To: Design office
Subject: Refreshment vehicle for golf courses

We run food and drink on golf courses and resorts. Golfers will not walk back to the clubhouse, so we want a two-seat petrol utility vehicle with a café cabinet on the back. It stays off public roads. We expect to take 400 a year.

It must carry two people (160 kg together) and 180 kg of goods. On board go 180 cans of 0.33 litres, 50 litres of clean ice kept apart from them, snacks that golfers can see from both sides, waste, and our two air pots, 150 mm across and 375 mm high. The serving counter should be 0.9 to 1.2 m above the ground. Anything that touches ice must wash out and drain.

Our sheds take a vehicle 3.7 m long, 1.6 m wide and 2.2 m high. Soft turf limits it to 600 kg empty. It must turn round within 11 m, reach 20 km/h but never 30, climb a 1 in 5 slope fully laden, and stay parked on one. It works all day in sun, rain and fertiliser dust, over kerbs and ruts. It needs at least 20 litres of fuel, and one person must be able to refuel without tools or unloading.

It has to share our fleet's spares: 20 x 10-10 turf tyres on 10 x 6 inch rims, four 1/2-20 studs on a 101.6 mm circle, and a 12 V group 26 battery.

We aim to pay about 13,000 euros each, with tooling spread over the first year. We assume you have a normal vehicle builder's shop for machining, welding, sheet and tube work, painting and assembly, and suppliers for castings, forgings, mouldings, laminates, extrusions, upholstery and drive units.

Regards,
Purchasing, course catering

---

**Fitting a café, two seats and an engine into 3.7 m**

I size the seat for 1,780 N and the cabinet for 2,000 N, a little above the 160 and 180 kg asked for. Ruts and kerbs multiply both by 2.5.

Length decides the layout. Seats in front and cabinet behind come to 3,346 mm. The engine is about 435 mm long with its air cleaner. A compartment of its own between seat and cabinet would make 3,781 mm, which the shed refuses. So the engine lies low, partly under the seat and partly under the cabinet. The price is access: the cushion tips forward for fuel, and for larger work the whole emptied cabinet tips back 25 degrees on two hinges, onto a prop.

The cabinet bed stands at 690 mm, above the 508 mm tyres and their travel. Two insulated chests run along its sides, which puts the counter at 1,070 mm. A single chest of the same length and width would need four layers of cans, about 460 mm of depth instead of 261, and raise the counter to about 1,270 mm, past the limit. Above the counter come display doors on both sides and a rear compartment for the air pots. One more shelf, about 250 mm, would take the 1,987 mm height to 2,237 mm. The canopy is 1,416 mm wide; 200 mm more shelter on each side would pass 1.6 m.

**Keeping 600 kg off the turf**

The frame and cabinet hold roughly 165 kg of aluminium by my tally. In steel, even with walls 0.6 times as thick, that becomes about 290 kg and the vehicle about 620 kg. So the chassis tubes are 6061-T6, sheet is 5052-H32, and repeated special sections are extruded in 6063-T6.

The two main rails are 50 x 100 x 4 mm. With the seat load at mid-span between the rear spring hangers and the front axle, 1,780 x 2.5 x 1,735 / 4 = 1.93 million Nmm. Shared by two rails of 28,800 mm³, that is 33 MPa. With the vehicle's own weight I estimate 60 MPa, against about 110 beside a weld. Bolt holes stay near mid-height, and sleeves keep the bolts from crushing the tubes.

The bed overhangs its hinges by 523 mm. Its share of the goods, at 2.5 times, gives 483 Nm, or 34 MPa in its two 40 x 50 x 3 mm side tubes, which leaves room for the cabinet's own weight. The cross tube at the hinges isn't settled: if the sides bring it its share of evenly spread goods, about 79%, some 295 mm outboard of the hinges, it sees 83 MPa before that weight. It has to be worked out with it, and made deeper if it passes 110.

**One engine for 20 km/h and a 1 in 5 slope**

Laden to the brief, the vehicle weighs 839 kg, so the slope asks for 1.6 kN at the tyres. A 10 kW engine gives 26.5 Nm at 3,600 rpm. A fixed ratio for only 20 km/h is 17.2 to 1, which gives 1.8 kN before losses and about 1.5 kN after 15%. That stalls. A centrifugal drive clutch, a sprung driven clutch and a belt shift from 3 to 1.33; with 10.8 to 1 in the transaxle, low gear gives 3.4 kN before losses and top gear 24 km/h.

Engine and transaxle share an 8 mm S355 tray, which also stops the axle from twisting. Its front end sits on a rubber mount 790 mm ahead of the axle, so 860 Nm of axle torque becomes 1.1 kN there. The 430 x 260 x 230 mm tank stands ahead of the clutches, behind a sheet guard, with its filler under the cushion.

**Steering and stopping on rough ground**

At the front, a transverse leaf spring is both spring and lower link. Separate arms and coil springs would add pieces and pivots. The upper links are 283 mm long and nearly level, so that bumps steer little. The rack moves 60 mm on a 130 mm arm and turns the wheels about 27 degrees. With a 2,100 mm wheelbase I expect a circle of about 10 m over the front fenders.

Four cable drum brakes hang on two rods, one per axle, each with an equaliser. Each rod pulls through a spring preloaded to 640 N that can give 6 mm. A plain rod would lose its pull as parked cables settle; the springs follow up. A pawl on a three-step ratchet holds the pedal down.

**Ice, cans and washing out**

Each chest is a folded and welded trough of 1 mm stainless steel in 25 mm of foam, 332 mm wide, 261 mm deep and 1,089 mm long inside. A divider leaves 30 litres for ice and room for 110 cans, in two layers of 55. Moulded chests would need their own tool; these use the laser and press brake. Each compartment has a plugged drain placed clear of the tyres. The lids slide inward under the counter; hinged lids would stand open in front of the display doors.

**What 400 a year allows**

An injection tool for the cowl would cost six figures, at least 250 euros on each of the first 400 vehicles. The large panels are therefore thermoformed from ASA, which asks for draft, round corners and no undercuts. Only the small glovebox door and cup holder are injection moulded. The tank is rotationally moulded. Tubes are sawn and drilled in jigs, sheet is laser cut and bent, and pivots are turned. Bores for pressed bushes are reamed after welding.

I buy what others make in thousands: engine, transaxle, clutches, rack, brakes, leaf springs, dampers, wheels, lamps, latches and battery.

**Building it**

Weld the chassis first, then hang the front spring, links, steering gear and knuckles. The transaxle goes onto its springs, the tray, tank and engine follow, then the belts. Battery, brakes and wheels come next, then pedals, struts, dash, cowl and seat. The cabinet is built aside with its doors and canopy, lowered on and hinged. The canopy's pegs are drilled through the struts with the bed latched down, so that their pins fit.

**Check against the brief**

- Size: met, 3,346 x 1,416 x 1,987 mm.
- Empty mass: met by calculation, about 499 kg.
- 160 kg of people and 180 kg of goods: the sums above hold for single blows on the rails and the bed's sides. The bed's cross tube and the fatigue of the welds over ruts are still to be worked out; then the complete load path is to be tested.
- 180 cans and 50 litres of ice: met, 220 and 61.
- Ice apart: met. Washable and drained: not yet met. The chests' floors are flat, so the last water must be wiped out, and the folds have only a 1 mm inside radius and need a brush. The lids are harder to clean, with felt seals beside them and bare foam at their ends. The floors must slope to their drains, which takes a little of the spare ice room, the folds and welded corners need radii wide enough for a cloth, and the lids need closed ends and silicone lip seals instead of felt.
- Snacks in view, waste and air pots: met, with clear panes on both sides, a 280 x 280 x 190 mm tub, and 152 mm holes under 580 mm of height for the pots.
- Counter height: met, 1,070 mm.
- Turning within 11 m: about 10 m by calculation, to be driven.
- Speed: 20 km/h met by calculation, with 24 at 3,600 rpm. Never reaching 30 is to be tested on the level, where it would take 4,500 rpm. Downhill it is not met, since it depends on the driver's braking: a 1 in 5 slope pushes the laden vehicle with 1.6 kN. It needs a centrifugal brake, geared up from the rear axle, that holds it below 30 by itself, with size and heat to be worked out for the longest descent. The model below still lacks this brake and the changes to chests, lids and rear dampers, and all of them hold up its release.
- Climbing 1 in 5: enough pull by calculation, to be tested.
- Parking on 1 in 5: to be tested, since it depends on the bought brakes.
- Fuel: met, about 23 litres, filled under the tipping cushion.
- Fleet wheels and battery: met, with 20 x 10-10 tyres on 10 x 6 inch rims, four 1/2-20 studs on 101.6 mm, and a group 26 battery.
- All day in sun, rain and fertiliser dust: to be tested. Over kerbs and ruts: not yet met, since a rear tyre can rub on the top rail until the rear dampers are changed; then to be tested.
- 13,000 euros: not costed; supplier prices, shop hours and tooling have to be added up before release. Thermoformed panels, folded chests and bought drive parts serve it.

I accept some weak spots. The open lids leave a gap of only 120 to 126 mm to reach through. Their seals must let the lids slide, so they wipe rather than seal: the felt is squeezed just 1 mm, and the silicone lips that replace it may press no harder. Whether they keep fertiliser dust off the ice stays open until tested; if they don't, the latches must press the lids down. The rear display doors are held by felt friction, without a latch; if they creep open when driven over ruts, they need the front doors' latches. Tipping the cabinet means emptying it and takes two people. With the rear dampers on opposite stops, a tyre may press into the top rail by about 6 mm, and by more once the bump rubbers are squeezed. This one I can't accept, since rubbing can cut the tyre: the rear dampers need short, firm bump rubbers on spacers, set so that the tyre clears the rail with the rubber squeezed, at the cost of a harder ride and of harder blows on the damper mounts, which must be checked for them. A single tie rod leaves some bump steer, which I estimate at 1.5 degrees straight ahead.

design.py (build123d, millimetres) builds the pieces and their assembly, and ends with product, the parts list, where each made piece names the folder of its shop programs. Its other words: bodies: what moves as one, the first standing still; joins: how the copies of a body hold; joints: a tree, each at 0 in the pose drawn; stops: copies that meet at the end of a range; loops: pins that close a linkage; couples: gears, screws, belts and cables; rolls: how it runs on the floor; springs: their two ends; cables: drawn only; order: each copy with the way it comes from, and how far; show: about six seconds of the product at work; along: threaded on before the wire is fixed; prop: only held or worked on; seat: steadied by a rider; in_place: wound, tied or threaded where it sits; carries: the load of its use; yearly: how many are made in a year; spec: the ratings, loads, sizes and flows of such a product. Part 1 of 6:

FILE: design.py
"""Two-seat petrol utility vehicle with a cafe cabinet. x runs forward from the rear axle, y to the driver's left."""
import math

from build123d import *


X, Y, Z = Vector(1, 0, 0), Vector(0, 1, 0), Vector(0, 0, 1)
SIDES = (-1, 1)  # right, left
ADD, CUT, HERE, XZ = Mode.ADD, Mode.SUBTRACT, Location(), Plane.XZ
sin, cos, tan = (lambda a, f=f: f(math.radians(a)) for f in (math.sin, math.cos, math.tan))


def at(x, y, z, up=Z, along=None):
    """A place whose z points along up, and whose x along along."""
    return Location(Plane((x, y, z), x_dir=along, z_dir=up))


def behind(place, grip):
    """Where the nut of the bolt at this place sits."""
    return place * Pos(0, 0, -grip) * Rot(180, 0, 0)


def direction(place):
    return Plane(place).z_dir


def polar(r, angle):
    return r * cos(angle), r * sin(angle)


def span(half):
    return -half, half


def rectangle(xs, ys):
    return [(xs[0], ys[0]), (xs[1], ys[0]), (xs[1], ys[1]), (xs[0], ys[1])]


# ---- Fasteners
PILOT, CLEAR, M6_HOLE, M8_HOLE, M10_HOLE = 3.8, 5.5, 6.5, 8.5, 10.5  # the pilot is for 4.8 tapping screws, CLEAR for these and for M5
M8_SLEEVE, M10_SLEEVE, T_NUT = (12, 1.5), (16, 2.5), (8, 19, 1.5)  # sleeves keep bolts from crushing tubes; T-nut: barrel, flange, its thickness
BUTTON = {5: (9.5, 2.75), 6: (10.5, 3.3), 8: (14, 4.4)}
HEX = {5: (8, 3.5, 4.7, 6.2), 6: (10, 4, 5.2, 7), 8: (13, 5.3, 6.8, 9.2), 10: (16, 6.4, 8.4, 11.4), 12: (18, 7.5, 10.8, 14.4), 16: (24, 10, 8, 8), 20: (30, 12.5, 18, 24)}  # flats, head, nut, lock nut

# ---- Chassis: welded aluminium tubes, each (width, height, wall)
RAIL, BEAM, SILL, POST, PILLAR, BED_TUBE = (50, 100, 4), (40, 80, 3), (40, 110, 3), (40, 40, 3), (40, 60, 3), (40, 50, 3)
WHEELBASE, AXLE_Z, REAR_Y, FRONT_Y = 2100, 254, 490, 465
BODY_Y, FLOOR_Z, TOP_Z, BED_Z, DECK_Z, SHEET, PANEL_T = 570, 380, 650, 690, 765, 3, 5
TAIL_X, SILL_X, DECK_X, KICK_X, BULKHEAD_X, NOSE_X, NOSE_T = -385, 345, 535, 1110, 1720, 2313, 4
RAIL_Y, RAIL_TOP, SILL_IN = 200, FLOOR_Z - BEAM[1], BODY_Y - SILL[0]
RAIL_Z, RAIL_IN, BEAM_Z, TOP_RAIL_Z = RAIL_TOP - RAIL[1] / 2, RAIL_Y - RAIL[0] / 2, FLOOR_Z - BEAM[1] / 2, TOP_Z - BEAM[1] / 2
TOP_RAIL_Y, TOP_RAIL_UNDER = BODY_Y - PANEL_T - BEAM[0] / 2, TOP_Z - BEAM[1]
ENGINE_MEMBER_X, DAMPER_MEMBER_X, FLOOR_MEMBER_X, DASH_BEAM_Z, PILLAR_TOP = 790, -100, 1330, 1020, 1100
PANEL_X, PANEL_RAKE, RIB_PITCH, RIBS = 300, 21, 25, 8
HANGER, HANGER_LONG, HANGER_PIN = (60, 55, 5), 40, 40  # channel; the pin's height over its back
LUG_T, LUG_PIN = 8, 20
CORNER, BRACKET, ANCHOR, PULL = (35, 35, 3), (30, 30, 3), (50, 80, 10), (20, 20, 2)  # angles

# ---- Wheels, in a frame whose z points outward from the hub face
WHEELS = [at(x, s * y, AXLE_Z, s * Y, X) for x, y in ((0, REAR_Y), (WHEELBASE, FRONT_Y)) for s in SIDES]
STUD_D, STUD_PITCH, STUD_CIRCLE, NUT_SEAT = 12.7, 1.27, 101.6, 8.7  # 1/2-20 UNF, four on 4 inch; the nuts centre the rim in 60 degree seats
STUDS = list(PolarLocations(STUD_CIRCLE / 2, 4, 30))
DISC_T, DRUM_T, BACKPLATE_Z, BRAKE_PLATE_T = 4, 5, -66, 8
HUB_Z, HUB_FLANGE, HUB_R, BEARING_Z = (-45, 20), (65, -15, -DRUM_T), 33, (-45, -2)  # for two sealed 6205 bearings (2RS)
BEARING, HUB_SEAT, AXLE_NUT_Z, SPLINE = (25, 52, 15), 51.99, 13, (21, 25, 5)  # ISO 14 spline, 6 x 21 x 25
BRAKE_BOLTS = [p * at(0, 0, BACKPLATE_Z - BRAKE_PLATE_T, -Z) for p in GridLocations(56, 56, 2, 2)]
BRAKE_LEVER, BRAKE_LEVER_ARM = Pos(60, 0, BACKPLATE_Z), 60
CABLE_STOP = at(-60, -BRAKE_LEVER_ARM, BACKPLATE_Z - 16, X)  # the cable's sheath bears here

# ---- Suspension
LEAF_W, LEAF_T, EYE_R, DAMPER_L, DAMPER_EYE = 50, 14, 16, 260, 24
SPRING_X, SPRING_Y, SPRING_SEAT, SHACKLE_L, SHACKLE_T = 365, 300, 214, 150, 5
EYE_Z, AXLE_TUBE_R, CLAMP_X, CLAMP_Y, CLAMP_T = RAIL_TOP - HANGER_PIN, 31, 36, 30, 8
CLAMP_HOLES = list(GridLocations(2 * CLAMP_X, 2 * CLAMP_Y, 2, 2))
REAR_CLAMPS = [Pos(0, s * SPRING_Y, SPRING_SEAT - LEAF_T - CLAMP_T) for s in SIDES]
FRONT_SEAT, CASTER, INCLINATION = RAIL_TOP - RAIL[1], 5, 8  # 22 of trail and 89 of scrub radius
FRONT = Pos(WHEELBASE, 0, AXLE_Z) * Rot(0, -CASTER, 0) * Pos(0, 0, -AXLE_Z)  # the front axle leans back as a whole
FRONT_CLAMP = FRONT * Pos(0, 0, FRONT_SEAT - LEAF_T - CLAMP_T)
KINGPIN_Y, KINGPIN_Z, KINGPIN_D, KINGPIN_END, BOSS, BUSH_D, BUSH_FLANGE = 340, (200, 334), 20, 21, 40, 25, 3
SPINDLES = [FRONT * Pos(0, s * KINGPIN_Y, AXLE_Z) * Rot(s * INCLINATION, 0, 0) * Pos(0, 0, -AXLE_Z) for s in SIDES]
STUBS = [FRONT * at(0, s * FRONT_Y, AXLE_Z, s * Y, Z) for s in SIDES]
BRAKES = [w * Rot(0, 0, 180) for w in WHEELS[:2]] + [FRONT * at(0, s * FRONT_Y, AXLE_Z, s * Y, X) for s in SIDES]  # each cable stop faces the pedal
BUSH_TIGHT, BUSH_PLAY = 0.08, 0.12  # pressing a bronze bush in takes half of its play
EYE_BUSH, LINK_BUSH_D, NIPPLE = (18, 44), 25, at(BOSS / 2, 0, AXLE_Z, X)  # a bonded rubber bush: outside, length; its inner tube is as long as a leaf is wide
BOSS_Z = (KINGPIN_Z[0] + BUSH_FLANGE + 0.2, KINGPIN_Z[1] - BUSH_FLANGE - 0.2)
(LOWER_Y, LOWER_Z), (UPPER_PIN_Y, UPPER_Z) = ((KINGPIN_Y - h * sin(INCLINATION), AXLE_Z + h * cos(INCLINATION)) for h in (KINGPIN_Z[0] - HANGER_PIN - AXLE_Z, KINGPIN_Z[1] + HANGER_PIN - AXLE_Z))
INNER_Y, INNER_Z, LINK_BASE, LINK_T, LINK_EYE, TOWER_T, SHACKLE_BOSS = 40, 380, 140, 8, 32, 10, 26  # the upper links are long and nearly level, so that a bump does not steer
LINK_L, LINK_SPACER = math.hypot(UPPER_PIN_Y - INNER_Y, UPPER_Z - INNER_Z), LINK_BASE - 2 * LEAF_W
LINK_EYES = [FRONT * at(x, s * y, z, X) for s in SIDES for x, y, z in (*((k * (LINK_BASE - LEAF_W) / 2, INNER_Y, INNER_Z) for k in SIDES), (0, UPPER_PIN_Y, UPPER_Z))]
TOWER_X, TOWER_Z = HANGER[0] / 2 + DAMPER_EYE, UPPER_Z + math.sqrt(DAMPER_L**2 - (UPPER_PIN_Y - RAIL_Y) ** 2)
DAMPER_POSTS = [FRONT * Pos(TOWER_X + POST[0] / 2, s * RAIL_Y) * Rot(0, -90, 0) for s in SIDES]
DAMPER_Y, DAMPER_TOP, DAMPER_FOOT_X = 230, TOP_RAIL_UNDER - LUG_PIN, -62
DAMPER_FOOT_Z = DAMPER_TOP - math.sqrt(DAMPER_L**2 - (DAMPER_FOOT_X - DAMPER_MEMBER_X) ** 2)
SPRING_BOLTS = [(at(SPRING_X, s * (SPRING_Y + HANGER[0] / 2), EYE_Z, s * Y), HANGER[0]) for s in SIDES]  # place, grip
SPRING_BOLTS += [(at(-SPRING_X, s * (SPRING_Y - LEAF_W / 2 - SHACKLE_T), z, -s * Y), LEAF_W + 2 * SHACKLE_T) for z in (EYE_Z, EYE_Z + SHACKLE_L) for s in SIDES]
SPRING_BOLTS += [(FRONT * at(-HANGER[0] / 2, s * LOWER_Y, LOWER_Z, -X), HANGER[0]) for s in SIDES]
SPRING_BOLTS += [(FRONT * at(TOWER_X - DAMPER_EYE, s * RAIL_Y, TOWER_Z, -X), DAMPER_EYE + POST[0]) for s in SIDES]
LONG_BOLTS = [(FRONT * at(TOWER_X, s * UPPER_PIN_Y, UPPER_Z, X), HANGER[0] + DAMPER_EYE) for s in SIDES]
LINK_BOLTS = [(FRONT * at(-LINK_BASE / 2 - TOWER_T, s * INNER_Y, INNER_Z, -X), LINK_BASE + 2 * TOWER_T) for s in SIDES]
CLAMP_BOLTS = [(FRONT_CLAMP * p * Rot(180, 0, 0), CLAMP_T + LEAF_T + RAIL[0]) for p in CLAMP_HOLES]
DAMPER_BOLTS = [(at(x, s * (DAMPER_Y + DAMPER_EYE / 2), z, s * Y), DAMPER_EYE + LUG_T) for x, z in ((DAMPER_MEMBER_X, DAMPER_TOP), (DAMPER_FOOT_X, DAMPER_FOOT_Z)) for s in SIDES]

# ---- Steering
COLUMN_X, COLUMN_Y, COLUMN_FOOT, RAKE, COLUMN_L = 1986, 215, 396, 36, 1030
COLUMN_TUBE, COLUMN_Z, SHAFT, SHAFT_Z, COLUMN_PIN_Z, COLUMN_PIN, WHEEL_HUB_D = (45, 3), (327.5, 951.5), (22, 3), (285, 1000), (300, 975), (8, 36), 44  # the bushes' flanges locate the shaft between yoke and wheel
COLUMN = at(COLUMN_X, COLUMN_Y, COLUMN_FOOT, (-sin(RAKE), 0, cos(RAKE)), (cos(RAKE), 0, sin(RAKE)))
COLUMN_THROUGH = COLUMN_FOOT + (COLUMN_X - BULKHEAD_X) / tan(RAKE)  # its height at the bulkhead
COLUMN_POST, COLUMN_SEAT = Pos(BULKHEAD_X + SHEET + POST[0] / 2, COLUMN_Y) * Rot(0, -90, 0), COLUMN_TUBE[0] + 0.2
COLUMN_BUSHES, BUSH_SCREW = [COLUMN * at(0, 0, z, s * Z, Y) for s, z in zip(SIDES, COLUMN_Z)], at(COLUMN_TUBE[0] / 2, 0, -12, X)
RACK_M, PINION_TEETH, RACK_W, RACK_TRAVEL, PINION_W, PINION_D, PINION_HUB = 1.25, 17, 20, (-60, 62), 24, 16, 22
PINION_R, RACK_PITCH, RACK_GAPS, RACK_WAY = RACK_M * PINION_TEETH / 2, math.pi * RACK_M, 35, RACK_W + 0.15
RACK_OFFSET, RACK_BOX, RACK_BOX_D, BELLOWS_L, BELLOWS_SEAT = PINION_R + RACK_W / 2 - RACK_M, (-60, 36), 40, 100, 8
GEAR = COLUMN * Pos(0, -85, 30)  # at the pinion, which is parallel to the column
RACK = GEAR * Pos(-RACK_OFFSET, 0)
RACK_BOLTS = [FRONT * at(-LINK_BASE / 2, GEAR.position.Y + y, z, X) for y, z in ((-35, 447), (22, 447), (-35, 412))]
BELLOWS = [RACK * at(0, y - s * BELLOWS_SEAT, 0, s * Y) for s, y in zip(SIDES, RACK_BOX)]
CROSS_Z, YOKE, YOKE_D, PINCH_BOLT = (88, 260), (22, 64), 36, at(-18, 12, 54, Y)  # two universal joints at equal angles; a yoke's hub, from its cross
YOKES = [GEAR * at(0, 0, CROSS_Z[0], -Z, X), COLUMN * Pos(0, 0, CROSS_Z[1])]
MIDDLE = YOKES[1].position - YOKES[0].position
CROSSES = [at(*p.position, MIDDLE, Plane(COLUMN).x_dir) for p in YOKES]
ARM_Z, ARM_RISE, ARM_T, BALL_H, TIE_BALL, DRAG_BALL = 326, 20, 12, 25, (-245, 52), (-125, 27)  # the arms rise clear of the rails; balls: along and inboard of their root
ARMS = [FRONT * Pos(-BOSS / 2, s * (KINGPIN_Y - (ARM_Z - AXLE_Z) * tan(INCLINATION)), ARM_Z) * Rot(0, ARM_RISE, 0) for s in SIDES]
SOCKET_L, SOCKET_THREAD, TRACK_ROD_D, BALL_STUD, DRAG_Y = 45, 20, 12, 26, -100
on_arm = lambda k, ball: (ARMS[k] * Pos(ball[0], -SIDES[k] * ball[1], BALL_H)).position
DRAG_END = on_arm(0, DRAG_BALL)
BALLS = [at(*p, direction(ARMS[0]), -s * Y) for s, p in zip(SIDES * 2, (on_arm(0, TIE_BALL), on_arm(1, TIE_BALL), DRAG_END, (DRAG_END.X, DRAG_Y, DRAG_END.Z)))]  # tie rod, drag link

# ---- Engine, belt drive, tank and battery
GEAR_M, FINAL, FIRST, PINION = 2.5, 60, 52, 17  # teeth: 10.8 to 1
CENTRE_AT = GEAR_M * (FINAL + PINION) / 2
INPUT_AT = CENTRE_AT + GEAR_M * (FIRST + PINION) / 2
TRANSAXLE = at(0, 0, AXLE_Z, Y, (cos(35), 0, sin(35)))
CENTRE, INPUT = TRANSAXLE * Pos(CENTRE_AT, 0), TRANSAXLE * Pos(INPUT_AT, 0)
TRAY_Z, TRAY_T, TRAY_X, TRAY_Y, FOOT_T, ENGINE_X, CRANK_H = 260, 8, (168, 825), 110, 15, 520, 140
CRANK = at(ENGINE_X, 0, TRAY_Z + CRANK_H, Y, X)
STARTER = at(340, 0, 545, Y, X)
CRANKCASE_X, CRANKCASE_Y, CLUTCH_Y, BELT_Y, BELT, STARTER_BELT_Y = (410, 640), 95, (97, 182), 140, (28, 12), 105
DRIVE_R, DRIVEN_R, STARTER_PULLEYS = 58, 79, (80, 32)  # under the belts; the clutches stand in top gear
ENGINE_BOLTS = [(Pos(ENGINE_X, 0, TRAY_Z + FOOT_T) * p, TRAY_T + FOOT_T) for p in GridLocations(280, 140, 2, 2)]
TRAY_BOLTS = [at(TRAY_X[0] + x, s * 28, TRAY_Z - TRAY_T, -Z) for x in (24, 132) for s in SIDES]
STARTER_BOLTS = [at(CRANKCASE_X[0] - 12, s * 50, 450, -X) for s in SIDES]
SNUBBER, SNUBBER_D, SNUBBER_NECK, CUSHION_H = Pos(ENGINE_MEMBER_X, 0, TRAY_Z), 50, 20, 28  # the tray sits on a cushion that a through bolt carries
SNUBBER_BOLT = behind(SNUBBER, TRAY_T + CUSHION_H), TRAY_T + CUSHION_H + FLOOR_Z - TRAY_Z
MUFFLER_Y, OUTLET, TAILPIPE, PIPE_Y, PIPE_Z, PIPE_STAY_X, PIPE_STAY_T = -235, (365, 480), (30, 2), -120, 440, -10, 5  # outlet: x and z where the tailpipe begins
STAY_BOLT = at(PIPE_STAY_X, PIPE_Y - PIPE_STAY_T / 2, 310, -Y), PIPE_STAY_T + LUG_T
TANK, TANK_WALL, TANK_HOLE, NECK_D, NECK_H, TANK_GUARD = (430, 260, 230), 4, 44, 50, 19, 150
TANK_AT = Pos(KICK_X - SHEET - 5 - TANK[0] / 2, 360, FLOOR_Z + SHEET + TANK[2] / 2)  # wholly ahead of the clutch
FILLER, PUMP = NECKS = Pos(40, 40, TANK[2] / 2), Pos(-140, -30, TANK[2] / 2)  # both lie under the seat
BATTERY, BATTERY_AT, BOX, BOX_AT = (208, 173, 179), Pos(950, -390, FLOOR_Z + SHEET), (150, 100, 80), Pos(950, -190, FLOOR_Z + SHEET)  # BCI group 26, 197 over its posts
STRAP, STRAP_FOOT, STRAP_PAD, STRAP_GAP = (2, 30), 20, (30, 150, 6), 4  # the pads, squeezed to the gap, take up what tank and battery vary
TANK_STRAPS, TANK_SPAN = [TANK_AT * Pos(x, 0, -TANK[2] / 2) for x in (-55, 130)], TANK[1] + 8
TANK_SCREWS = [p * Pos(0, s * (TANK_SPAN / 2 + STRAP_FOOT), STRAP[0]) for p in TANK_STRAPS for s in SIDES]
BOX_PINS, ENGINE_PINS = [Pos(16 * k - 64, 0, BOX[2]) for k in range(9)], [at(790, 10 * k - 25, 620, X) for k in range(6)]
STARTER_PINS = [STARTER * at(0, -57, y, -Y) for y in (-80, -50, -20)]
TRAY_SCREWS = [BATTERY_AT * Pos(0, s * (BATTERY[1] / 2 + STRAP_FOOT), STRAP[0]) for s in SIDES] + [BOX_AT * Pos(s * (BOX[0] / 2 + 12), 0, SHEET) for s in SIDES]
DECK_SCREWS = [at(x, s * BODY_Y, TOP_Z + 18, s * Y, X) for x in (DECK_X + 100, KICK_X - 70) for s in SIDES]
SHIFTER = at(KICK_X, 0, 660, X, Z)
SHIFTER_SCREWS = [SHIFTER * Pos(0, s * 52, SHEET) for s in SIDES]
SHIFTER_PINS = [at(0, s * 6, 0, -Z) for s in SIDES]

# ---- Pedals, in a frame at their shaft whose z runs up the arms
PEDAL_X, PEDAL_Z, LEAN, STROKE, PARKED, PARK_STROKE = 1545, 260, 11, 13, 10, 7
PEDAL = Pos(PEDAL_X, 0, PEDAL_Z) * Rot(0, LEAN, 0)
PEDAL_SHAFT_D, PEDAL_HUB, PEDAL_W, PEDAL_T, PEDAL_L, PLATE_T, PAD_T = 16, (28, 5), 26, 8, 365, 4, 5
PEDAL_HUB_L = RAIL_IN - 3  # each hub runs on two flanged bushes
BRAKE_Y, GO_Y, PARK_T, PARK_PIVOT, PARK_WASHER, SHOULDER = 156, -12, 10, 90, 1, (10, 12.25)
PARK_Y = BRAKE_Y + PEDAL_T / 2 + PARK_WASHER + 0.1
PAD_R, PAD_TOP, PAD_LEFT, PARK_LOW = 6, 410, 245, 365
GO_PAD, PARK_PAD = rectangle((-28, 62), (145, PAD_TOP)), rectangle((PARK_Y, PAD_LEFT), (PARK_LOW, PAD_TOP))
BRAKE_PAD = [(75, 280), (PAD_LEFT, 280), (PAD_LEFT, PARK_LOW - 2), (PARK_Y - 1, PARK_LOW - 2), (PARK_Y - 1, PAD_TOP), (75, PAD_TOP)]
RATCHET, RATCHET_R, RATCHET_STEP, RATCHET_T, PAWL_ANGLE, CLICKS = at(PEDAL_X, RAIL_IN, PEDAL_Z, -Y, X), 94, 2, 10, 45, (PARKED, 7.5, 5)  # the pedal's angle at each step, the lowest first
RATCHET_BOLTS = [(RATCHET * at(x, z, -RAIL[0], -Z), RAIL[0] + RATCHET_T) for x, z in ((46, 8), (84, -18))]
PARK_BOLT = PEDAL * at(0, BRAKE_Y + PEDAL_T / 2, PARK_PIVOT, Y)
HATCH = (PEDAL_X - 90, PEDAL_X + (FLOOR_Z + SHEET - PEDAL_Z) * tan(LEAN + STROKE) + PEDAL_W / 2 / cos(LEAN + STROKE)), span(190)  # its front edge stops the pedals
FLOOR_SCREWS = [Pos(x, s * 204, FLOOR_Z + 2 * SHEET) for x in (PEDAL_X - 55, PEDAL_X + 55) for s in SIDES]
ANCHOR_X, ANCHOR_Y, PEDAL_CABLE, PADDLE_T, SPRING_Z, RETURN_SPRING = PEDAL_X - 100, RAIL_Y + 20, 100, 10, 68, (18, 2.5)  # spring: outside, wire
EQUALISER, FREE_PLAY, ROD_HEAD = (18, 8), 2, 27  # equaliser: half its span, thickness
LIMITER, LIMITER_L, LIMITER_STOP = (24, 4.5), 56, (11, 50)  # each spring gives from 640 N on, as far as its stop, and keeps the parked brake's pull
PADDLE = PEDAL * Rot(0, -17, 0)  # set back from the arm, so that the rods lie in line with their cables when they pull
BRAKE_RODS = [PADDLE * at(0, y, PEDAL_CABLE, X, Y) for y in (50, 112)]  # rear, front
EQUALISERS = [p * Pos(0, 0, EQUALISER[1] / 2 - ROD_HEAD + FREE_PLAY) for p in BRAKE_RODS]
CABLE_ENDS = [p * at(s * EQUALISER[0], 0, -EQUALISER[1] / 2, -Z) for p in EQUALISERS for s in SIDES] + [PEDAL * at(-PEDAL_W / 2, GO_Y, PARK_PIVOT, -X)]  # four brakes, throttle
ADJUSTERS = [at(ANCHOR_X, p.position.Y, p.position.Z, X) for p in CABLE_ENDS]
SPRING_HOOKS = [(PEDAL * Pos(-PEDAL_W / 2, y, SPRING_Z)).position for y in (GO_Y, BRAKE_Y)]
PARK_EAR = (-27, 106)
PARK_HOOK = (PEDAL * Pos(PARK_EAR[0], PARK_Y + PARK_T / 2, PARK_EAR[1])).position

# ---- Formed body panels: each has its rim on z = 0 of its own frame, and is drawn along z
WALL, UNDER, SCATTER = 3, 15, 0.15  # the forming tool reaches UNDER below the rim; rims and screw heads leave room for the wall's scatter
COWL_Z, COWL_Y, COWL_DRAFT, NOSE_RAKE, COWL_TIP = 600, 540, 3, 22, 2320
COWL = Pos(0, 0, COWL_Z)
NOSE = at(COWL_TIP, 0, COWL_Z, (cos(NOSE_RAKE), 0, sin(NOSE_RAKE)), Y)
COWL_SIDES = [at(0, s * (COWL_Y + SCATTER), COWL_Z, (0, s * cos(COWL_DRAFT), sin(COWL_DRAFT)), X) * Pos(0, s * COWL_Z) for s in SIDES]
BODY_SIDES = [at(0, s * BODY_Y, 0, s * Y, X) for s in SIDES]
REAR_FENDER = [(-445, 228), (-340, 535), (-220, 645), (198, 645), (367, 200), (323, 186), (186, 562), (-190, 562), (-275, 470), (-352, 222)]
FRONT_FENDER = [(1727, 262), (1745, 815), (1830, 812), (2180, 645), (2232, 580), (2236, 528), (2064, 610), (1925, 618), (1835, 545), (1795, 410), (1788, 262)]

REAR_FLANGE, FRONT_FLANGE = [(-215, 610), (160, 610), (150, BED_Z - 4), (-205, BED_Z - 4)], [(1765, 770), (2150, 625), (2175, 675), (1836, 840), (1765, 843)]
REAR_FIXINGS, FRONT_FIXINGS = [(-170, 666), (-20, 666), (130, 666)], [(1800, 826), (1975, 757), (2140, 678)]
FENDER_SCREWS = [side * Pos(x, -s * z, WALL + SCATTER) for sides, fixings in ((BODY_SIDES, REAR_FIXINGS), (COWL_SIDES, FRONT_FIXINGS)) for s, side in zip(SIDES, sides) for x, z in fixings]
COWL_SCREWS = [side * Pos(BULKHEAD_X + SHEET + 18, -s * 900, -SCATTER) for s, side in zip(SIDES, COWL_SIDES)] + [NOSE * Pos(s * 150, 35) for s in SIDES]
LAMPS = [NOSE * Pos(s * 340, 130) for s in SIDES]
SKIRT, BUMPER, NOSE_Y = at(TAIL_X - SCATTER, 0, 0, -X, Z), at(NOSE_X + NOSE_T, 0, 0, X, Z), 225
SKIRT_SCREWS = [SKIRT * Pos(632, y, WALL) for y in (-450, 0, 450)]
BUMPER_SCREWS = [BUMPER * Pos(z, s * 204, WALL + SCATTER) for z in (340, 530) for s in SIDES]

# ---- Dash, in a frame whose x is the height and whose z points at the driver
DASH, DASH_DEPTH, DASH_LOW, DASH_Y, POD_TILT, POD_FACE = at(BULKHEAD_X, 0, 0, -X, Z), 70, 690, 514, 23, (1141, 116)
DASH_TOP = [(1140, DASH_Y), (1205, 170), (1205, -170), (1140, -DASH_Y)]
DASH_SCREWS = [DASH * Pos(z, y, WALL) for z, y in ((765, -480), (765, 130), (765, 480), (1156, -350), (1156, 350))]
GLOVEBOX, GLOVEBOX_SIZE, GLOVEBOX_PIN, GLOVEBOX_LUG, HINGE_T = DASH * Pos(824, -285, DASH_DEPTH), (196, 240), 7, 72, 1.5
DASH_CORNER, DASH_OPENINGS = 12, [(922, -285, 140, 200), (945, -468, 210, 28), (856, -80, 56, 130), (892, 400, 32, 140)]  # centre and size
RAIL_DEPTH, SLOT_CORNER, DASH_SLOTS = 16, 4, [(727, y, 10, long) for y, long in ((70, 90), (-180, 290), (-435, 80))]  # for score cards, in the rail under the dash
TOE_STRIP, TOE_GROOVES = (642, 686), (652, 668, 677)
GLOVEBOX_BIN, DASH_POCKET, SIDE_POCKET, POCKET_WALL = (200, 214, 52, 9), (84, 152, 45, 9), (226, 44, 30, 2), 2  # high, wide, deep, side flange; bonded in behind the openings
POCKETS = [DASH * at(x, y, DASH_DEPTH - WALL - SCATTER, -Z, X) for x, y in ((930, -285), (864, -80), (892, 400), (945, -461))]
GLOVEBOX_SCREWS = [GLOVEBOX * Pos(17, s * 45, HINGE_T) for s in SIDES]
CUP_RIM, CUP_D, CUP_DEEP, CUP_DRAFT = DASH * Pos(1130, -375, DASH_DEPTH), 96, 85, 2
CUP = CUP_RIM * at(0, 0, 0, (cos(CUP_DRAFT), 0, sin(CUP_DRAFT)), (-sin(CUP_DRAFT), 0, cos(CUP_DRAFT)))
CUP_SCREWS = [CUP_RIM * Pos(-x, 0, WALL) for x in (28, 54)]
PANEL = DASH * at(POD_FACE[0], 0, POD_FACE[1], (sin(POD_TILT), 0, cos(POD_TILT)), (cos(POD_TILT), 0, -sin(POD_TILT)))
GAUGES, GAUGE_D = [Pos(26, s * 56, SHEET) for s in SIDES], 52
INDICATORS, INDICATOR = [Pos(x, 0, SHEET) for x in (42, 10)], (10, 22)
LIGHT_SWITCH, KEY_SWITCH, KEY_SWITCH_D = Pos(-38, 28, SHEET), Pos(-38, -28, SHEET), 19
PANEL_SCREWS = [PANEL * Pos(-30, s * 86, SHEET) for s in SIDES]
HARNESS_HOLE, GROMMET_D = (300, 1090), 30  # y and z in the bulkhead

# ---- Seat
BOARD_T, COVER_T, CUSHION, BACKREST, BACK_WEDGE = 12, 1, (420, 980, 157), (290, 960, 78), 7
HOOP_X, HOOP_Y, HOOP_FOOT, HOOP_TOP, HOOP, HIP, BAR_Z, TAB = 560, 520, 655, 1330, (32, 2), (30, 2), 1180, (36, 40, 4)
SEAT_LEAF, SEAT_HATCH, SEAT_STRIP = 3, ((630, 1000), span(440)), (20, 440)  # the cushion tips forward off the engine bay
CUSHION_AT, BACKREST_AT = Pos(812, 0, DECK_Z + SEAT_LEAF), at(HOOP_X + HOOP[0] / 2, 0, 1240, X, Z)
SEAT_BEAM_Y, SEAT_BEAM_Z = BODY_Y - SHEET - PANEL_T, DECK_Z - SHEET - RAIL[1] / 2
FRAME_PINS = [at(HOOP_X - RAIL[0] / 2, s * HOOP_Y, SEAT_BEAM_Z, X) for s in SIDES]
SEAT_HINGES, KNUCKLE_Z, LEAF_HOLES = [Pos(1030, s * 300, DECK_Z) for s in SIDES], 6.3, (-45, 28)
SEAT_SCREWS = [p * at(LEAF_HOLES[0], s * 15, 0, -Z) for p in SEAT_HINGES for s in SIDES]
HINGE_BOLTS = [(p * Pos(LEAF_HOLES[1], s * 15, SEAT_LEAF), SEAT_LEAF + SHEET) for p in SEAT_HINGES for s in SIDES]
TABS = [at(HOOP_X + HOOP[0] / 2 - TAB[2], s * 330, z + way * math.sqrt(TAB[2] * (d - TAB[2])), X, way * Z) for d, z, way in ((HOOP[0], HOOP_TOP, -1), (HIP[0], BAR_Z, 1)) for s in SIDES]
BACK_SCREWS = [p * at(TAB[0] - 12, 0, 0, -Z) for p in TABS]

# ---- Lower cabinet, on a bed that tips about two bolts
CABINET_X, CABINET_Y, CABINET_R, COUNTER_Z, SKIN, BED_LEDGE, TRIM = (-880, 520), 620, 70, 1070, 2, 8, (3, 22)
BED_X, BED_Y, BED_TOP = (CABINET_X[0] - BED_LEDGE, CABINET_X[1] + BED_LEDGE), CABINET_Y + BED_LEDGE, BED_Z + BED_TUBE[1]
BIN_Z, BIN_Y, SEAM_Y = (BED_TOP + SHEET, COUNTER_Z - SHEET), 232, 530
TILT_Z, TILT, PROP_X, PROP_Y, PROP_L, PROP_T = TOP_Z + LUG_PIN, 25, 100, 536, 360, 5  # it is tipped empty, and stays short of its balance
PROP_RAISED = -SPRING_X + (PROP_X + SPRING_X) * cos(TILT) + math.sqrt(PROP_L**2 - ((PROP_X + SPRING_X) * sin(TILT)) ** 2)
PIVOT_BOLTS = [(at(-SPRING_X, s * (SPRING_Y + 2 * LUG_T + 0.7), TILT_Z, s * Y), 2 * LUG_T + 0.7) for s in SIDES]
PIVOT_BOLTS += [(at(PROP_X, PROP_Y - PROP_T, TILT_Z, -Y), PROP_T + LUG_T + 0.7), (at(PROP_X + PROP_L, PROP_Y - PROP_T, TILT_Z, -Y), 2 * PROP_T + 0.7)]
BED_PIN, BUMPER_Y = at(BED_X[1] - BED_TUBE[0] / 2, BODY_Y - PANEL_T, TILT_Z, Y, X), 536  # the pin latches the bed down
OPENING_Y, ICE_X, CAN_X, LID_LAP, LID_TRACK = (385, 588), (-590, -265), (-225, 460), 10, (10, 13.5, 3)
LID_Y, LID_Z, KEEPER_L = (OPENING_Y[0] - LID_LAP, CABINET_Y - SKIN), BIN_Z[1] - LID_TRACK[0] + LID_TRACK[2], 63
LID_PAN, LID_SEAL, TRACK_Y = ((-160, -24), 20), (8, 5), (205, LID_Y[1] - 1)  # under each lid: from its latch, and deep; felt squeezed to 4
WASTE_X, WASTE_D, TUB = -747, 108, (280, 190)
FOAM, LINER_T, LINER_W, DRAIN, DRAIN_X = 25, 1, CABINET_Y - BIN_Y - 2 * SKIN, (22, 1.5), (-560, 440)  # a foamed stainless chest each side, its drains clear of the tyres
LINER_X, LINER_Z = (ICE_X[0] - 7, CABINET_X[1] - SKIN - FOAM - LINER_T), (BIN_Z[0] + FOAM, LID_Z - 30)
LINERS, LINER_IN = [Pos(0, s * (CABINET_Y + BIN_Y) / 2) for s in SIDES], LINER_W / 2 - FOAM - LINER_T
DRAINS = [p * Pos(x, 0, LINER_Z[0] + LINER_T) for x in DRAIN_X for p in LINERS]
COUNTER_BEAM_Y = 180  # the counter is screwed down from inside the upper cabinet
COUNTER_SCREWS = [Pos(x, s * COUNTER_BEAM_Y, COUNTER_Z) for x in (-270, -70, 200, 340) for s in SIDES]
DRAWER_T, DRAWER_Y, DRAWER_Z, DRAWER_END, DRAWER_FRONT, DRAWER_STOP_X, DRAWER_STOP_Y = 1.5, 205, (765, 965), -460, (238, 755, 995), -580, 130
MAGNET, MAGNETS = (15, 5), [at(CABINET_X[0], y, DRAWER_FRONT[2] - 10, X) for y in (-150, 0, 150)]  # flush in the wall
DRAWER_OUT = DRAWER_STOP_X - 2.4 - CABINET_X[0] - SKIN

# ---- Upper cabinet
UPPER_X, UPPER_Y, UPPER_R, UPPER_TOP, COFFEE_Y, PARTITION_X = (-620, 495), 345, 50, 1650, 205, (-230, 112)
WINDOWS, WINDOW_MARGIN = [(-215, 105), (120, 440)], 30
TRACK_X, GROOVE, FIN, TRACK_H, PANE_T = (PARTITION_X[0], 453), 9, 2, 15, 4  # a door is 7 thick, and 8.1 with its tape
DOOR, DOOR_OPENING, DOOR_Z, DOOR_TRAVEL = (345, 570), (270, 465), COUNTER_Z + SHEET, 255
FELT = (DOOR[0] - DOOR_TRAVEL, GROOVE, 6)  # in the upper track, squeezed to 4: it keeps a door where it is left
DOOR_X = (TRACK_X[0] + DOOR[0] / 2, TRACK_X[1] - DOOR[0] / 2)
DOOR_Y = [UPPER_Y - SKIN - (k + 1) * (FIN + GROOVE) + 0.5 for k in (0, 1)]  # inner face of each pane
DOORS = [at(x, s * y, DOOR_Z + DOOR[1] / 2, s * Y, X) for x, y in zip(DOOR_X, DOOR_Y) for s in SIDES]
LOCK_X, LOCK_Z, HINGE_Z, HINGE_OUT, DOOR_BAR = TRACK_X[1] - KEEPER_L, 1444, (1150, 1520), 6.5, (14, 35, 2)
SHELF, SHELF_Z = (120, 570, 22), 1360
POTS, POT_D, CROCKS, CROCK_D = [Pos(-385, s * 90, COUNTER_Z) for s in SIDES], 150, [Pos(-535, y, COUNTER_Z) for y in (-144, -48, 48, 144)], 86
DOOR_BAR_X = UPPER_X[0] + SKIN + DOOR_BAR[0] / 2
ROOF_SCREWS = [Pos(x, s * 250, UPPER_TOP + SHEET) for x in (*(x - 16 for x in (*PARTITION_X, UPPER_X[1])), DOOR_BAR_X) for s in SIDES]
# Cam latches stand on the inside of their panel; the cam lies along their y
LID_LATCHES = [at(sum(xs) / 2, s * (LID_Y[1] - KEEPER_L), LID_Z, Z, s * Y) for xs in (ICE_X, CAN_X) for s in SIDES]
DOOR_LATCHES = [at(LOCK_X, s * DOOR_Y[1], LOCK_Z, s * Y, X) for s in SIDES]
COFFEE_LATCHES = [at(UPPER_X[0] + SKIN, s * 50, 1592, -X, -Y) for s in SIDES]
GLOVEBOX_LATCH = GLOVEBOX * at(146, 0, 2 * GLOVEBOX_PIN - WALL, Z, -Y)
LATCHES = list(zip([*LID_LATCHES, *DOOR_LATCHES, *COFFEE_LATCHES, GLOVEBOX_LATCH], [SHEET] * 4 + [PANE_T] * 2 + [SKIN] * 2 + [WALL]))  # place, panel
LATCH_HOLE, KNOB_Z, STEM_D, HANDLE_T = 16.5, 14.5, 8, 10

# ---- Canopy
CANOPY_X, CANOPY_Y, CANOPY_Z, CANOPY_TUBE, BOW, STAY = (-945, 1695), 690, 1782, (32, 3), (30, 3), (25, 3)
CANOPY_CORNER, EAVE, EAVE_SLOPE, SEAMS, FRONT_BOW_X, STAY_Y = 70, 120, 26, (-555, 210, 975), 1440, 315
ARCH_R = (CANOPY_Y - EAVE * cos(EAVE_SLOPE)) / sin(EAVE_SLOPE)
ARCH_Z = CANOPY_Z + EAVE * sin(EAVE_SLOPE) - ARCH_R * cos(EAVE_SLOPE)  # its centre
BOW_RISE = (CANOPY_TUBE[0] - BOW[0]) / 2  # brings the bows level with the frame
STRUT, STRUT_FOOT, STRUT_KNEE, STRUT_R, PIN_Z, STRUT_BOLT_Z = (32, 32, 2.5), (1625, 280), (1682, 1130), 200, 1745, (326, 1040)
PEG_Y, STRUT_Y, STRUT_GROOVE = BODY_Y - STAY[0] / 2 - 3, BODY_Y + STRUT[0] / 2, (7, 4)
STRUT_LEAN = (STRUT_KNEE[0] - STRUT_FOOT[0]) / (STRUT_KNEE[1] - STRUT_FOOT[1])
STRUT_BOLTS = [at(STRUT_FOOT[0] + STRUT_LEAN * (z - STRUT_FOOT[1]), s * (BODY_Y + STRUT[0]), z, s * Y) for s in SIDES for z in STRUT_BOLT_Z]
PINS = [at(FRONT_BOW_X, s * (BODY_Y + STRUT[0]), PIN_Z, s * Y, X) for s in SIDES]


# ---- Features that many pieces share
def block(xs, ys, zs, mode=ADD):
    (x0, x1), (y0, y1), (z0, z1) = map(sorted, (xs, ys, zs))
    add(Solid.make_box(x1 - x0, y1 - y0, z1 - z0, Plane((x0, y0, z0))), mode=mode)


def rod(d, z0, z1, place=HERE, mode=ADD):
    add(place * Solid.make_cylinder(d / 2, z1 - z0, Plane((0, 0, z0))), mode=mode)


def drill(d, places, depth, frame=HERE):
    """Holes to depth on both sides of each place, in the piece that stands at frame."""
    with Locations([frame.inverse() * p for p in places]):
        Hole(d / 2, depth)


def rounded(points, radii, close=True):
    """A line through the points, its corners rounded by one radius or by one each."""
    points, corners = [Vector(p) for p in points], []
    radii = radii if isinstance(radii, list) else [radii] * len(points)
    for k, (p, r) in enumerate(zip(points, radii)):
        if not r or not close and k in (0, len(points) - 1):
            corners.append([p])
            continue
        a, b = (points[k - 1] - p).normalized(), (points[(k + 1) % len(points)] - p).normalized()
        half = a.get_angle(b) / 2
        corners.append([p + a * (r / tan(half)), p + (a + b).normalized() * (r / sin(half) - r), p + b * (r / tan(half))])
    edges = []
    for corner, following in zip(corners, corners[1:] + corners[: int(close)]):
        edges += [Edge.make_three_point_arc(*corner)] if len(corner) > 1 else []
        edges += [Edge.make_line(corner[-1], following[0])] if (corner[-1] - following[0]).length > 1e-6 else []
    return Wire(edges)


def outline(points, radii=0):
    return Face(rounded(points, radii))


def folded(points, t, r=None):
    """The section of a folded sheet: one face runs through the points, the metal lies to their left, r is the inside radius."""
    points, r = [Vector(p) for p in points], r or (t if t < 3 else round(1.25 * t))
    lefts = [Z.cross(b - a).normalized() for a, b in zip(points, points[1:])]
    pairs = list(zip(lefts[:1] + lefts, lefts + lefts[-1:]))
    other = [p + (a + b) * (t / (1 + a.dot(b))) for p, (a, b) in zip(points, pairs)]
    radii = [[0, *(r + t * (way * a.cross(b).Z > 0) for a, b in pairs[1:-1]), 0] for way in (1, -1)]
    return outline(points + other[::-1], radii[0] + radii[1][::-1])


def prism(face, plane, start, end, mode=ADD):
    """Extrudes an outline drawn on plane, from start to end along the plane's normal."""
    add(Solid.extrude(plane.offset(start) * face, plane.z_dir * (end - start)), mode=mode)


def turned(profile, radii=0, mode=ADD):
    """Revolves (radius, z) points about z."""
    revolve(Plane.XZ * outline(profile, radii), Axis.Z, mode=mode)


def tube(section, start, end):
    """A square tube along x."""
    w, h, wall = section
    with BuildSketch(Plane.YZ.offset(start)) as sketch:
        RectangleRounded(w, h, wall + 1)
        RectangleRounded(w - 2 * wall, h - 2 * wall, 1, mode=CUT)
    extrude(sketch.sketch, end - start)


def pipe(section, start, end):
    """A round tube along z."""
    d, wall = section
    rod(d, start, end)
    rod(d - 2 * wall, start, end, mode=CUT)


def bent(section, path):
    """A round tube along a path."""
    d, wall = section
    with BuildSketch(Plane(path @ 0, z_dir=path % 0)) as ring:
        Circle(d / 2)
        if wall:
            Circle(d / 2 - wall, mode=CUT)
    sweep(ring.sketch, path)


def angle(section, length):
    """An angle along z, its corner on the axis."""
    w, h, t = section
    prism(outline([(0, 0), (w, 0), (w, t), (t, t), (t, h), (0, h)]), Plane.XY, 0, length)


def gear(module, teeth, phase=0, backlash=0.15):
    """Involute teeth of 20 degrees; one stands at the angle phase."""
    r = module * teeth / 2
    base, root = r * cos(20), r - 1.25 * module
    involute = lambda radius: math.tan(a := math.acos(min(base / radius, 1))) - a
    flank = [root, max(base, root + 0.5 * module), r - 0.2 * module, r + 0.4 * module, r + module]
    half = [math.degrees((math.pi * module / 2 - backlash) / (2 * r) + involute(r) - involute(q)) for q in flank]
    tooth = [*((q, -a) for q, a in zip(flank, half)), *zip(flank[::-1], half[::-1])]
    return outline([(q * cos(b := phase + a + 360 * k / teeth), q * sin(b)) for k in range(teeth) for q, a in tooth])


def pan(points, corner, depth, draft, edge, inset):
    """A raised shape of a formed panel, or with inset the room inside it."""
    with BuildPart() as part:
        with BuildSketch(Plane.XY.offset(-UNDER)):
            add(outline(points, corner))
            offset(amount=UNDER * tan(draft) - inset / cos(draft))
        extrude(amount=UNDER + depth - inset, taper=draft)
        fillet(part.edges().group_by(Axis.Z)[-1], edge - inset)
    return part.part


def flange(points, inset):
    return pan(points, 14, WALL, 5, 5.5, inset)


def wedge(profile, corner, half, draft, edge, inset):
    """The same from a profile in x and z, which starts and ends below the rim; the sides lean in."""
    with BuildPart() as part:
        with BuildSketch(Plane.XZ):
            add(outline([(profile[0][0], -4 * UNDER), *profile, (profile[-1][0], -4 * UNDER)], [0, 0, *corner, 0, 0]))
            if inset:
                offset(amount=-inset)
        extrude(amount=2 * half, both=True)
        split(bisect_by=Plane.XY.offset(-UNDER))
        for s in SIDES:
            split(bisect_by=Plane((0, s * (half - inset / cos(draft)), 0), z_dir=(0, -s * cos(draft), -sin(draft))))
        sides = part.faces().filter_by(lambda f: abs(f.normal_at().Y) > 0.9)
        upright = lambda e: e.bounding_box().size.X < 1e-3
        fillet([e for e in sides.edges() if e.bounding_box().max.Z > 0 and not upright(e)], edge - inset)
    return part.part


def shell(shapes, wall=WALL):
    """The sheet that is drawn over shapes(wall), trimmed at the rim."""
    add(shapes(0))
    split(bisect_by=Plane.XY)
    add(shapes(wall), mode=CUT)


# ---- Chassis
def plain_tube(section, start, end):
    with BuildPart() as part:
        tube(section, start, end)
    return part.part


def make_main_rail():
    with BuildPart() as part:
        tube(RAIL, SILL_X, NOSE_X)
        drill(PEDAL_SHAFT_D + 0.5, [at(PEDAL_X, 0, PEDAL_Z - RAIL_Z, Y)], RAIL[0])
        drill(M8_SLEEVE[0], [p for p, _ in RATCHET_BOLTS], RAIL[0] + 1, Pos(0, RAIL_Y, RAIL_Z))
    return part.part


def make_cross_member():
    return plain_tube(BEAM, -SILL_IN, SILL_IN)


def make_floor_member():
    return plain_tube(POST, -SILL_IN, SILL_IN)


def make_engine_member():
    with BuildPart() as part:
        tube(BEAM, -SILL_IN, SILL_IN)
        drill(M10_SLEEVE[0], [HERE], BEAM[1])
    return part.part


def make_outrigger():
    return plain_tube(BEAM, RAIL_IN, SILL_IN)


def make_sill():
    with BuildPart() as part:
        tube(SILL, SILL_X, BULKHEAD_X)
        drill(M8_SLEEVE[0], [at(STRUT_BOLTS[0].position.X, 0, STRUT_BOLT_Z[0] - FLOOR_Z + SILL[1] / 2, Y)], SILL[0])
    return part.part


def make_side_post():
    return plain_tube(POST, FLOOR_Z, TOP_RAIL_UNDER)


def make_top_rail():
    return plain_tube(BEAM, TAIL_X, KICK_X - SHEET)


def make_top_member():
    with BuildPart() as part:
        tube(BEAM, *span(TOP_RAIL_Y - BEAM[0] / 2))
        drill(PILOT, [at(p.position.Y, BEAM[0] / 2, p.position.Z - TOP_RAIL_Z, Y) for p in SKIRT_SCREWS], 10)
    return part.part


def make_spring_post():
    with BuildPart() as part:
        tube(POST, EYE_Z + SHACKLE_L - 25, TOP_RAIL_UNDER)
        drill(SHACKLE_BOSS, [Pos(EYE_Z + SHACKLE_L, 0)], POST[1])
    return part.part


def make_shackle_boss():
    with BuildPart() as part:
        rod(SHACKLE_BOSS, *span(EYE_BUSH[1] / 2))
        drill(EYE_BUSH[0], [HERE], EYE_BUSH[1])
    return part.part


def make_spring_member():
    with BuildPart() as part:
        tube(RAIL, -RAIL_IN, RAIL_IN)
        drill(M10_SLEEVE[0], [at(p.position.Y, 0, p.position.X, Y) for p in CLAMP_HOLES], RAIL[0])
    return part.part


def make_damper_post():
    """It leans back with the axle."""
    with BuildPart() as part:
        tube(POST, RAIL_Z, TOWER_Z + 25)
        split(bisect_by=Plane(DAMPER_POSTS[0].inverse() * Pos(0, 0, RAIL_TOP)))
        drill(M10_SLEEVE[0], [Pos(TOWER_Z, 0)], POST[1])
    return part.part


def make_pillar():
    with BuildPart() as part:
        tube(PILLAR, FLOOR_Z, PILLAR_TOP)
        drill(M8_SLEEVE[0], [at(STRUT_BOLT_Z[1], 0, BULKHEAD_X - PILLAR[1] / 2 - STRUT_BOLTS[1].position.X, Y)], PILLAR[0])
    return part.part


def sleeve(section, length):
    """Welded in at both ends, and dressed flush."""
    with BuildPart() as part:
        pipe(section, -length, 0)
    return part.part


def make_spring_sleeve():
    return sleeve(M10_SLEEVE, RAIL[0])


def make_damper_sleeve():
    return sleeve(M10_SLEEVE, POST[1])


def make_snubber_sleeve():
    return sleeve(M10_SLEEVE, BEAM[1])


def make_sill_sleeve():
    return sleeve(M8_SLEEVE, SILL[0])


def make_rail_sleeve():
    return sleeve(M8_SLEEVE, RAIL[0])


def make_strut_sleeve():
    return sleeve(M8_SLEEVE, STRUT[0])


def make_pillar_plug():
    w, h, wall = PILLAR
    with BuildPart() as part:
        prism(outline(rectangle(span(h / 2), span(w / 2)), wall + 1), Plane.XY, 0, 4)
        prism(outline(rectangle(span(h / 2 - wall), span(w / 2 - wall)), 1), Plane.XY, -20, 0)
    return part.part


def make_dash_beam():
    return plain_tube(POST, -480, 480)


def make_hanger():
    """A length of channel, its back on z = 0 and its pin along y."""
    w, h, t = HANGER
    with BuildPart() as part:
        block(span(HANGER_LONG / 2), span(w / 2), (0, h))
        block(span(HANGER_LONG / 2), span(w / 2 - t), (t, h), CUT)
        drill(M10_HOLE, [at(0, 0, HANGER_PIN, Y)], w)
    return part.part


def make_lug():
    with BuildPart() as part:
        with BuildSketch():
            add(outline([(-20, -LUG_PIN), (20, -LUG_PIN), (15, 15), (-15, 15)], [0, 0, 15, 15]))
            Circle(M10_HOLE / 2, mode=CUT)
        extrude(amount=LUG_T / 2, both=True)
    return part.part


def side_panel(s):
    """An extruded plank with its grooves outward, cut to the slope of the fender."""
    height = TOP_Z - FLOOR_Z
    with BuildPart() as part:
        with BuildSketch(Plane.YZ):
            Rectangle(PANEL_T, height, align=(Align.CENTER, Align.MIN))
            with Locations([(s * PANEL_T / 2, RIB_PITCH * (k + 1)) for k in range(RIBS)]):
                Rectangle(4, 7, mode=CUT)
        extrude(amount=KICK_X - SHEET)
        split(bisect_by=Plane((PANEL_X, 0, 0), z_dir=(cos(PANEL_RAKE), 0, sin(PANEL_RAKE))))
    return part.part


def make_right_side_panel():
    return side_panel(-1)


def make_left_side_panel():
    return side_panel(1)

def make_quarter_panel():
    foot, top_x = FLOOR_Z - SILL[1], PANEL_X - (TOP_Z - FLOOR_Z) * tan(PANEL_RAKE)
    arch = [(-345, foot), (-280, 480), (-205, 565), (178, 565), (308, foot)]
    with BuildPart() as part:
        with BuildSketch():
            add(outline([(TAIL_X, foot), *arch, (SILL_X, foot), (SILL_X, FLOOR_Z), (PANEL_X, FLOOR_Z), (top_x, TOP_Z), (TAIL_X, TOP_Z)], [0, 0, 60, 60, 60] + [0] * 6))
            add(outline(REAR_FLANGE))
        extrude(amount=PANEL_T / 2, both=True)
        drill(CLEAR, [Pos(*p) for p in REAR_FIXINGS], PANEL_T)
    return part.part


def make_kick_panel():
    with BuildPart() as part:
        block((KICK_X - SHEET, KICK_X), span(BODY_Y), (FLOOR_Z, DECK_Z))
        drill(PILOT, SHIFTER_SCREWS, 10)
        drill(16, [SHIFTER * Pos(-60, 0)], 10)
        drill(30, [SHIFTER], 10)
    return part.part


def make_corner_post():
    with BuildPart() as part:
        angle(CORNER, DECK_Z - FLOOR_Z)
    return part.part


def make_seat_deck():
    with BuildPart() as part:
        prism(folded([(BODY_Y, TOP_Z), (BODY_Y, DECK_Z), (-BODY_Y, DECK_Z), (-BODY_Y, TOP_Z)], SHEET), Plane.YZ, DECK_X, KICK_X - SHEET)
        prism(outline(rectangle(*SEAT_HATCH), 30), Plane.XY, DECK_Z - SHEET, DECK_Z, CUT)
        drill(CLEAR, DECK_SCREWS, 10)
        drill(M6_HOLE, [p for p, _ in HINGE_BOLTS], 10)
        drill(HOOP[0] + 1, [Pos(HOOP_X, s * HOOP_Y, DECK_Z) for s in SIDES], 10)
    return part.part


def make_seat_beam():
    """The back frame's legs stand in it"""
    with BuildPart() as part:
        tube(RAIL, *span(SEAT_BEAM_Y))
        drill(HOOP[0] + 0.5, [Pos(s * HOOP_Y, 0) for s in SIDES], RAIL[1])
        drill(8, [at(s * HOOP_Y, 0, 0, Y) for s in SIDES], RAIL[0])
    return part.part


def make_beam_end():
    with BuildPart() as part:
        block(span(RAIL[0] / 2), span(PANEL_T / 2), (-RAIL[1] / 2, RAIL[1] / 2 - SHEET - 1))
    return part.part


def make_hinge_beam():
    return plain_tube(POST, *span(SEAT_BEAM_Y))


def make_seat_strip():
    with BuildPart() as part:
        block(span(SEAT_STRIP[0] / 2), span(SEAT_STRIP[1] / 2), span(SEAT_LEAF / 2))
    return part.part


def make_floor():
    with BuildPart() as part:
        block((KICK_X, BULKHEAD_X), span(SILL_IN), (FLOOR_Z, FLOOR_Z + SHEET))
        block((KICK_X + CORNER[2], BULKHEAD_X - PILLAR[1]), span(SILL_IN + 10), (FLOOR_Z, FLOOR_Z + SHEET))
        block(*HATCH, (FLOOR_Z, FLOOR_Z + SHEET), CUT)
        drill(PILOT, FLOOR_SCREWS, 10)
    return part.part


def make_pedal_plate():
    """It covers the hatch; the pedals rest against the ends of its slots."""
    ((x0, x1), (y0, y1)), zs = HATCH, (FLOOR_Z + SHEET, FLOOR_Z + 2 * SHEET)
    rest = PEDAL_X + (zs[0] - PEDAL_Z) * tan(LEAN) - PEDAL_W / 2 / cos(LEAN)
    with BuildPart() as part:
        block((x0 - 10, x1 + 5), (y0 - 26, y1 + 26), zs)
        for ys in ((GO_Y - 6, GO_Y + 6), (BRAKE_Y - 6, PARK_Y + PARK_T + 2)):
            block((rest, x1 + 5), ys, zs, CUT)
        drill(CLEAR, FLOOR_SCREWS, 10)
    return part.part


def make_floor_mat():
    ((x0, x1), (y0, y1)), zs = HATCH, (FLOOR_Z + SHEET, FLOOR_Z + 2 * SHEET)
    with BuildPart() as part:
        block((KICK_X + 2, BULKHEAD_X - 2), span(SILL_IN - 2), zs)
        block((x0 - 11, x1 + 6), (y0 - 27, y1 + 27), zs, CUT)
    return part.part


def make_toe_strip():
    """An extruded scuff strip across the bulkhead; y points to the driver."""
    with BuildPart() as part:
        with BuildSketch(Plane.YZ):
            add(outline(rectangle((0, PANEL_T), TOE_STRIP)))
            with Locations([(PANEL_T, z) for z in TOE_GROOVES]):
                Rectangle(4, 5, mode=CUT)
        extrude(amount=SILL_IN - 2, both=True)
    return part.part


def make_bulkhead():
    with BuildPart() as part:
        with BuildSketch(Plane.YZ.offset(BULKHEAD_X)):
            add(outline([(-BODY_Y, RAIL_TOP), (BODY_Y, RAIL_TOP), (BODY_Y, PILLAR_TOP), *((y, z) for z, y in DASH_TOP), (-BODY_Y, PILLAR_TOP)], [0, 0, 0, 60, 600, 600, 60, 0]))
            with Locations((COLUMN_Y, COLUMN_THROUGH - SHEET / 2 / tan(RAKE))):
                SlotOverall(COLUMN_SEAT / sin(RAKE) + SHEET / tan(RAKE), COLUMN_SEAT, rotation=90, mode=CUT)
            with Locations(HARNESS_HOLE):
                Circle(GROMMET_D / 2, mode=CUT)
        extrude(amount=SHEET)
        drill(PILOT, DASH_SCREWS, 10)
    return part.part


def make_column_gusset():
    x0, x1, top = BULKHEAD_X + SHEET, BULKHEAD_X + 78, DASH_BEAM_Z - POST[1] / 2
    on_tube = lambda x: (x, COLUMN_THROUGH + COLUMN_TUBE[0] / 2 / sin(RAKE) - (x - BULKHEAD_X) / tan(RAKE))
    with BuildPart() as part:
        prism(outline([on_tube(x0), on_tube(x1), (x1 + 8, on_tube(x1)[1] + 12), (x0 + POST[0], top), (x0, top)]), XZ, -PANEL_T / 2, PANEL_T / 2)
    return part.part


def make_column_post():
    """It stands on the left rail against the bulkhead, and the column lies in its coped top"""
    column = COLUMN_POST.inverse() * COLUMN
    with BuildPart() as part:
        tube(POST, RAIL_TOP, COLUMN_THROUGH)
        split(bisect_by=Plane(column * at(0, 0, 0, -X)))
        rod(COLUMN_SEAT, *COLUMN_Z, column, CUT)
    return part.part


def make_nose_plate():
    t, inside = NOSE_T, COWL_TIP - WALL / cos(NOSE_RAKE)
    knee = COWL_Z + (inside - NOSE_X - t) / tan(NOSE_RAKE)
    with BuildPart() as part:
        prism(folded([(NOSE_X + t, FRONT_SEAT), (NOSE_X + t, knee), (NOSE_X + t - 60 * sin(NOSE_RAKE), knee + 60 * cos(NOSE_RAKE))], t, 5), XZ, -NOSE_Y, NOSE_Y)
        drill(PILOT, BUMPER_SCREWS + COWL_SCREWS[2:], 10)
    return part.part
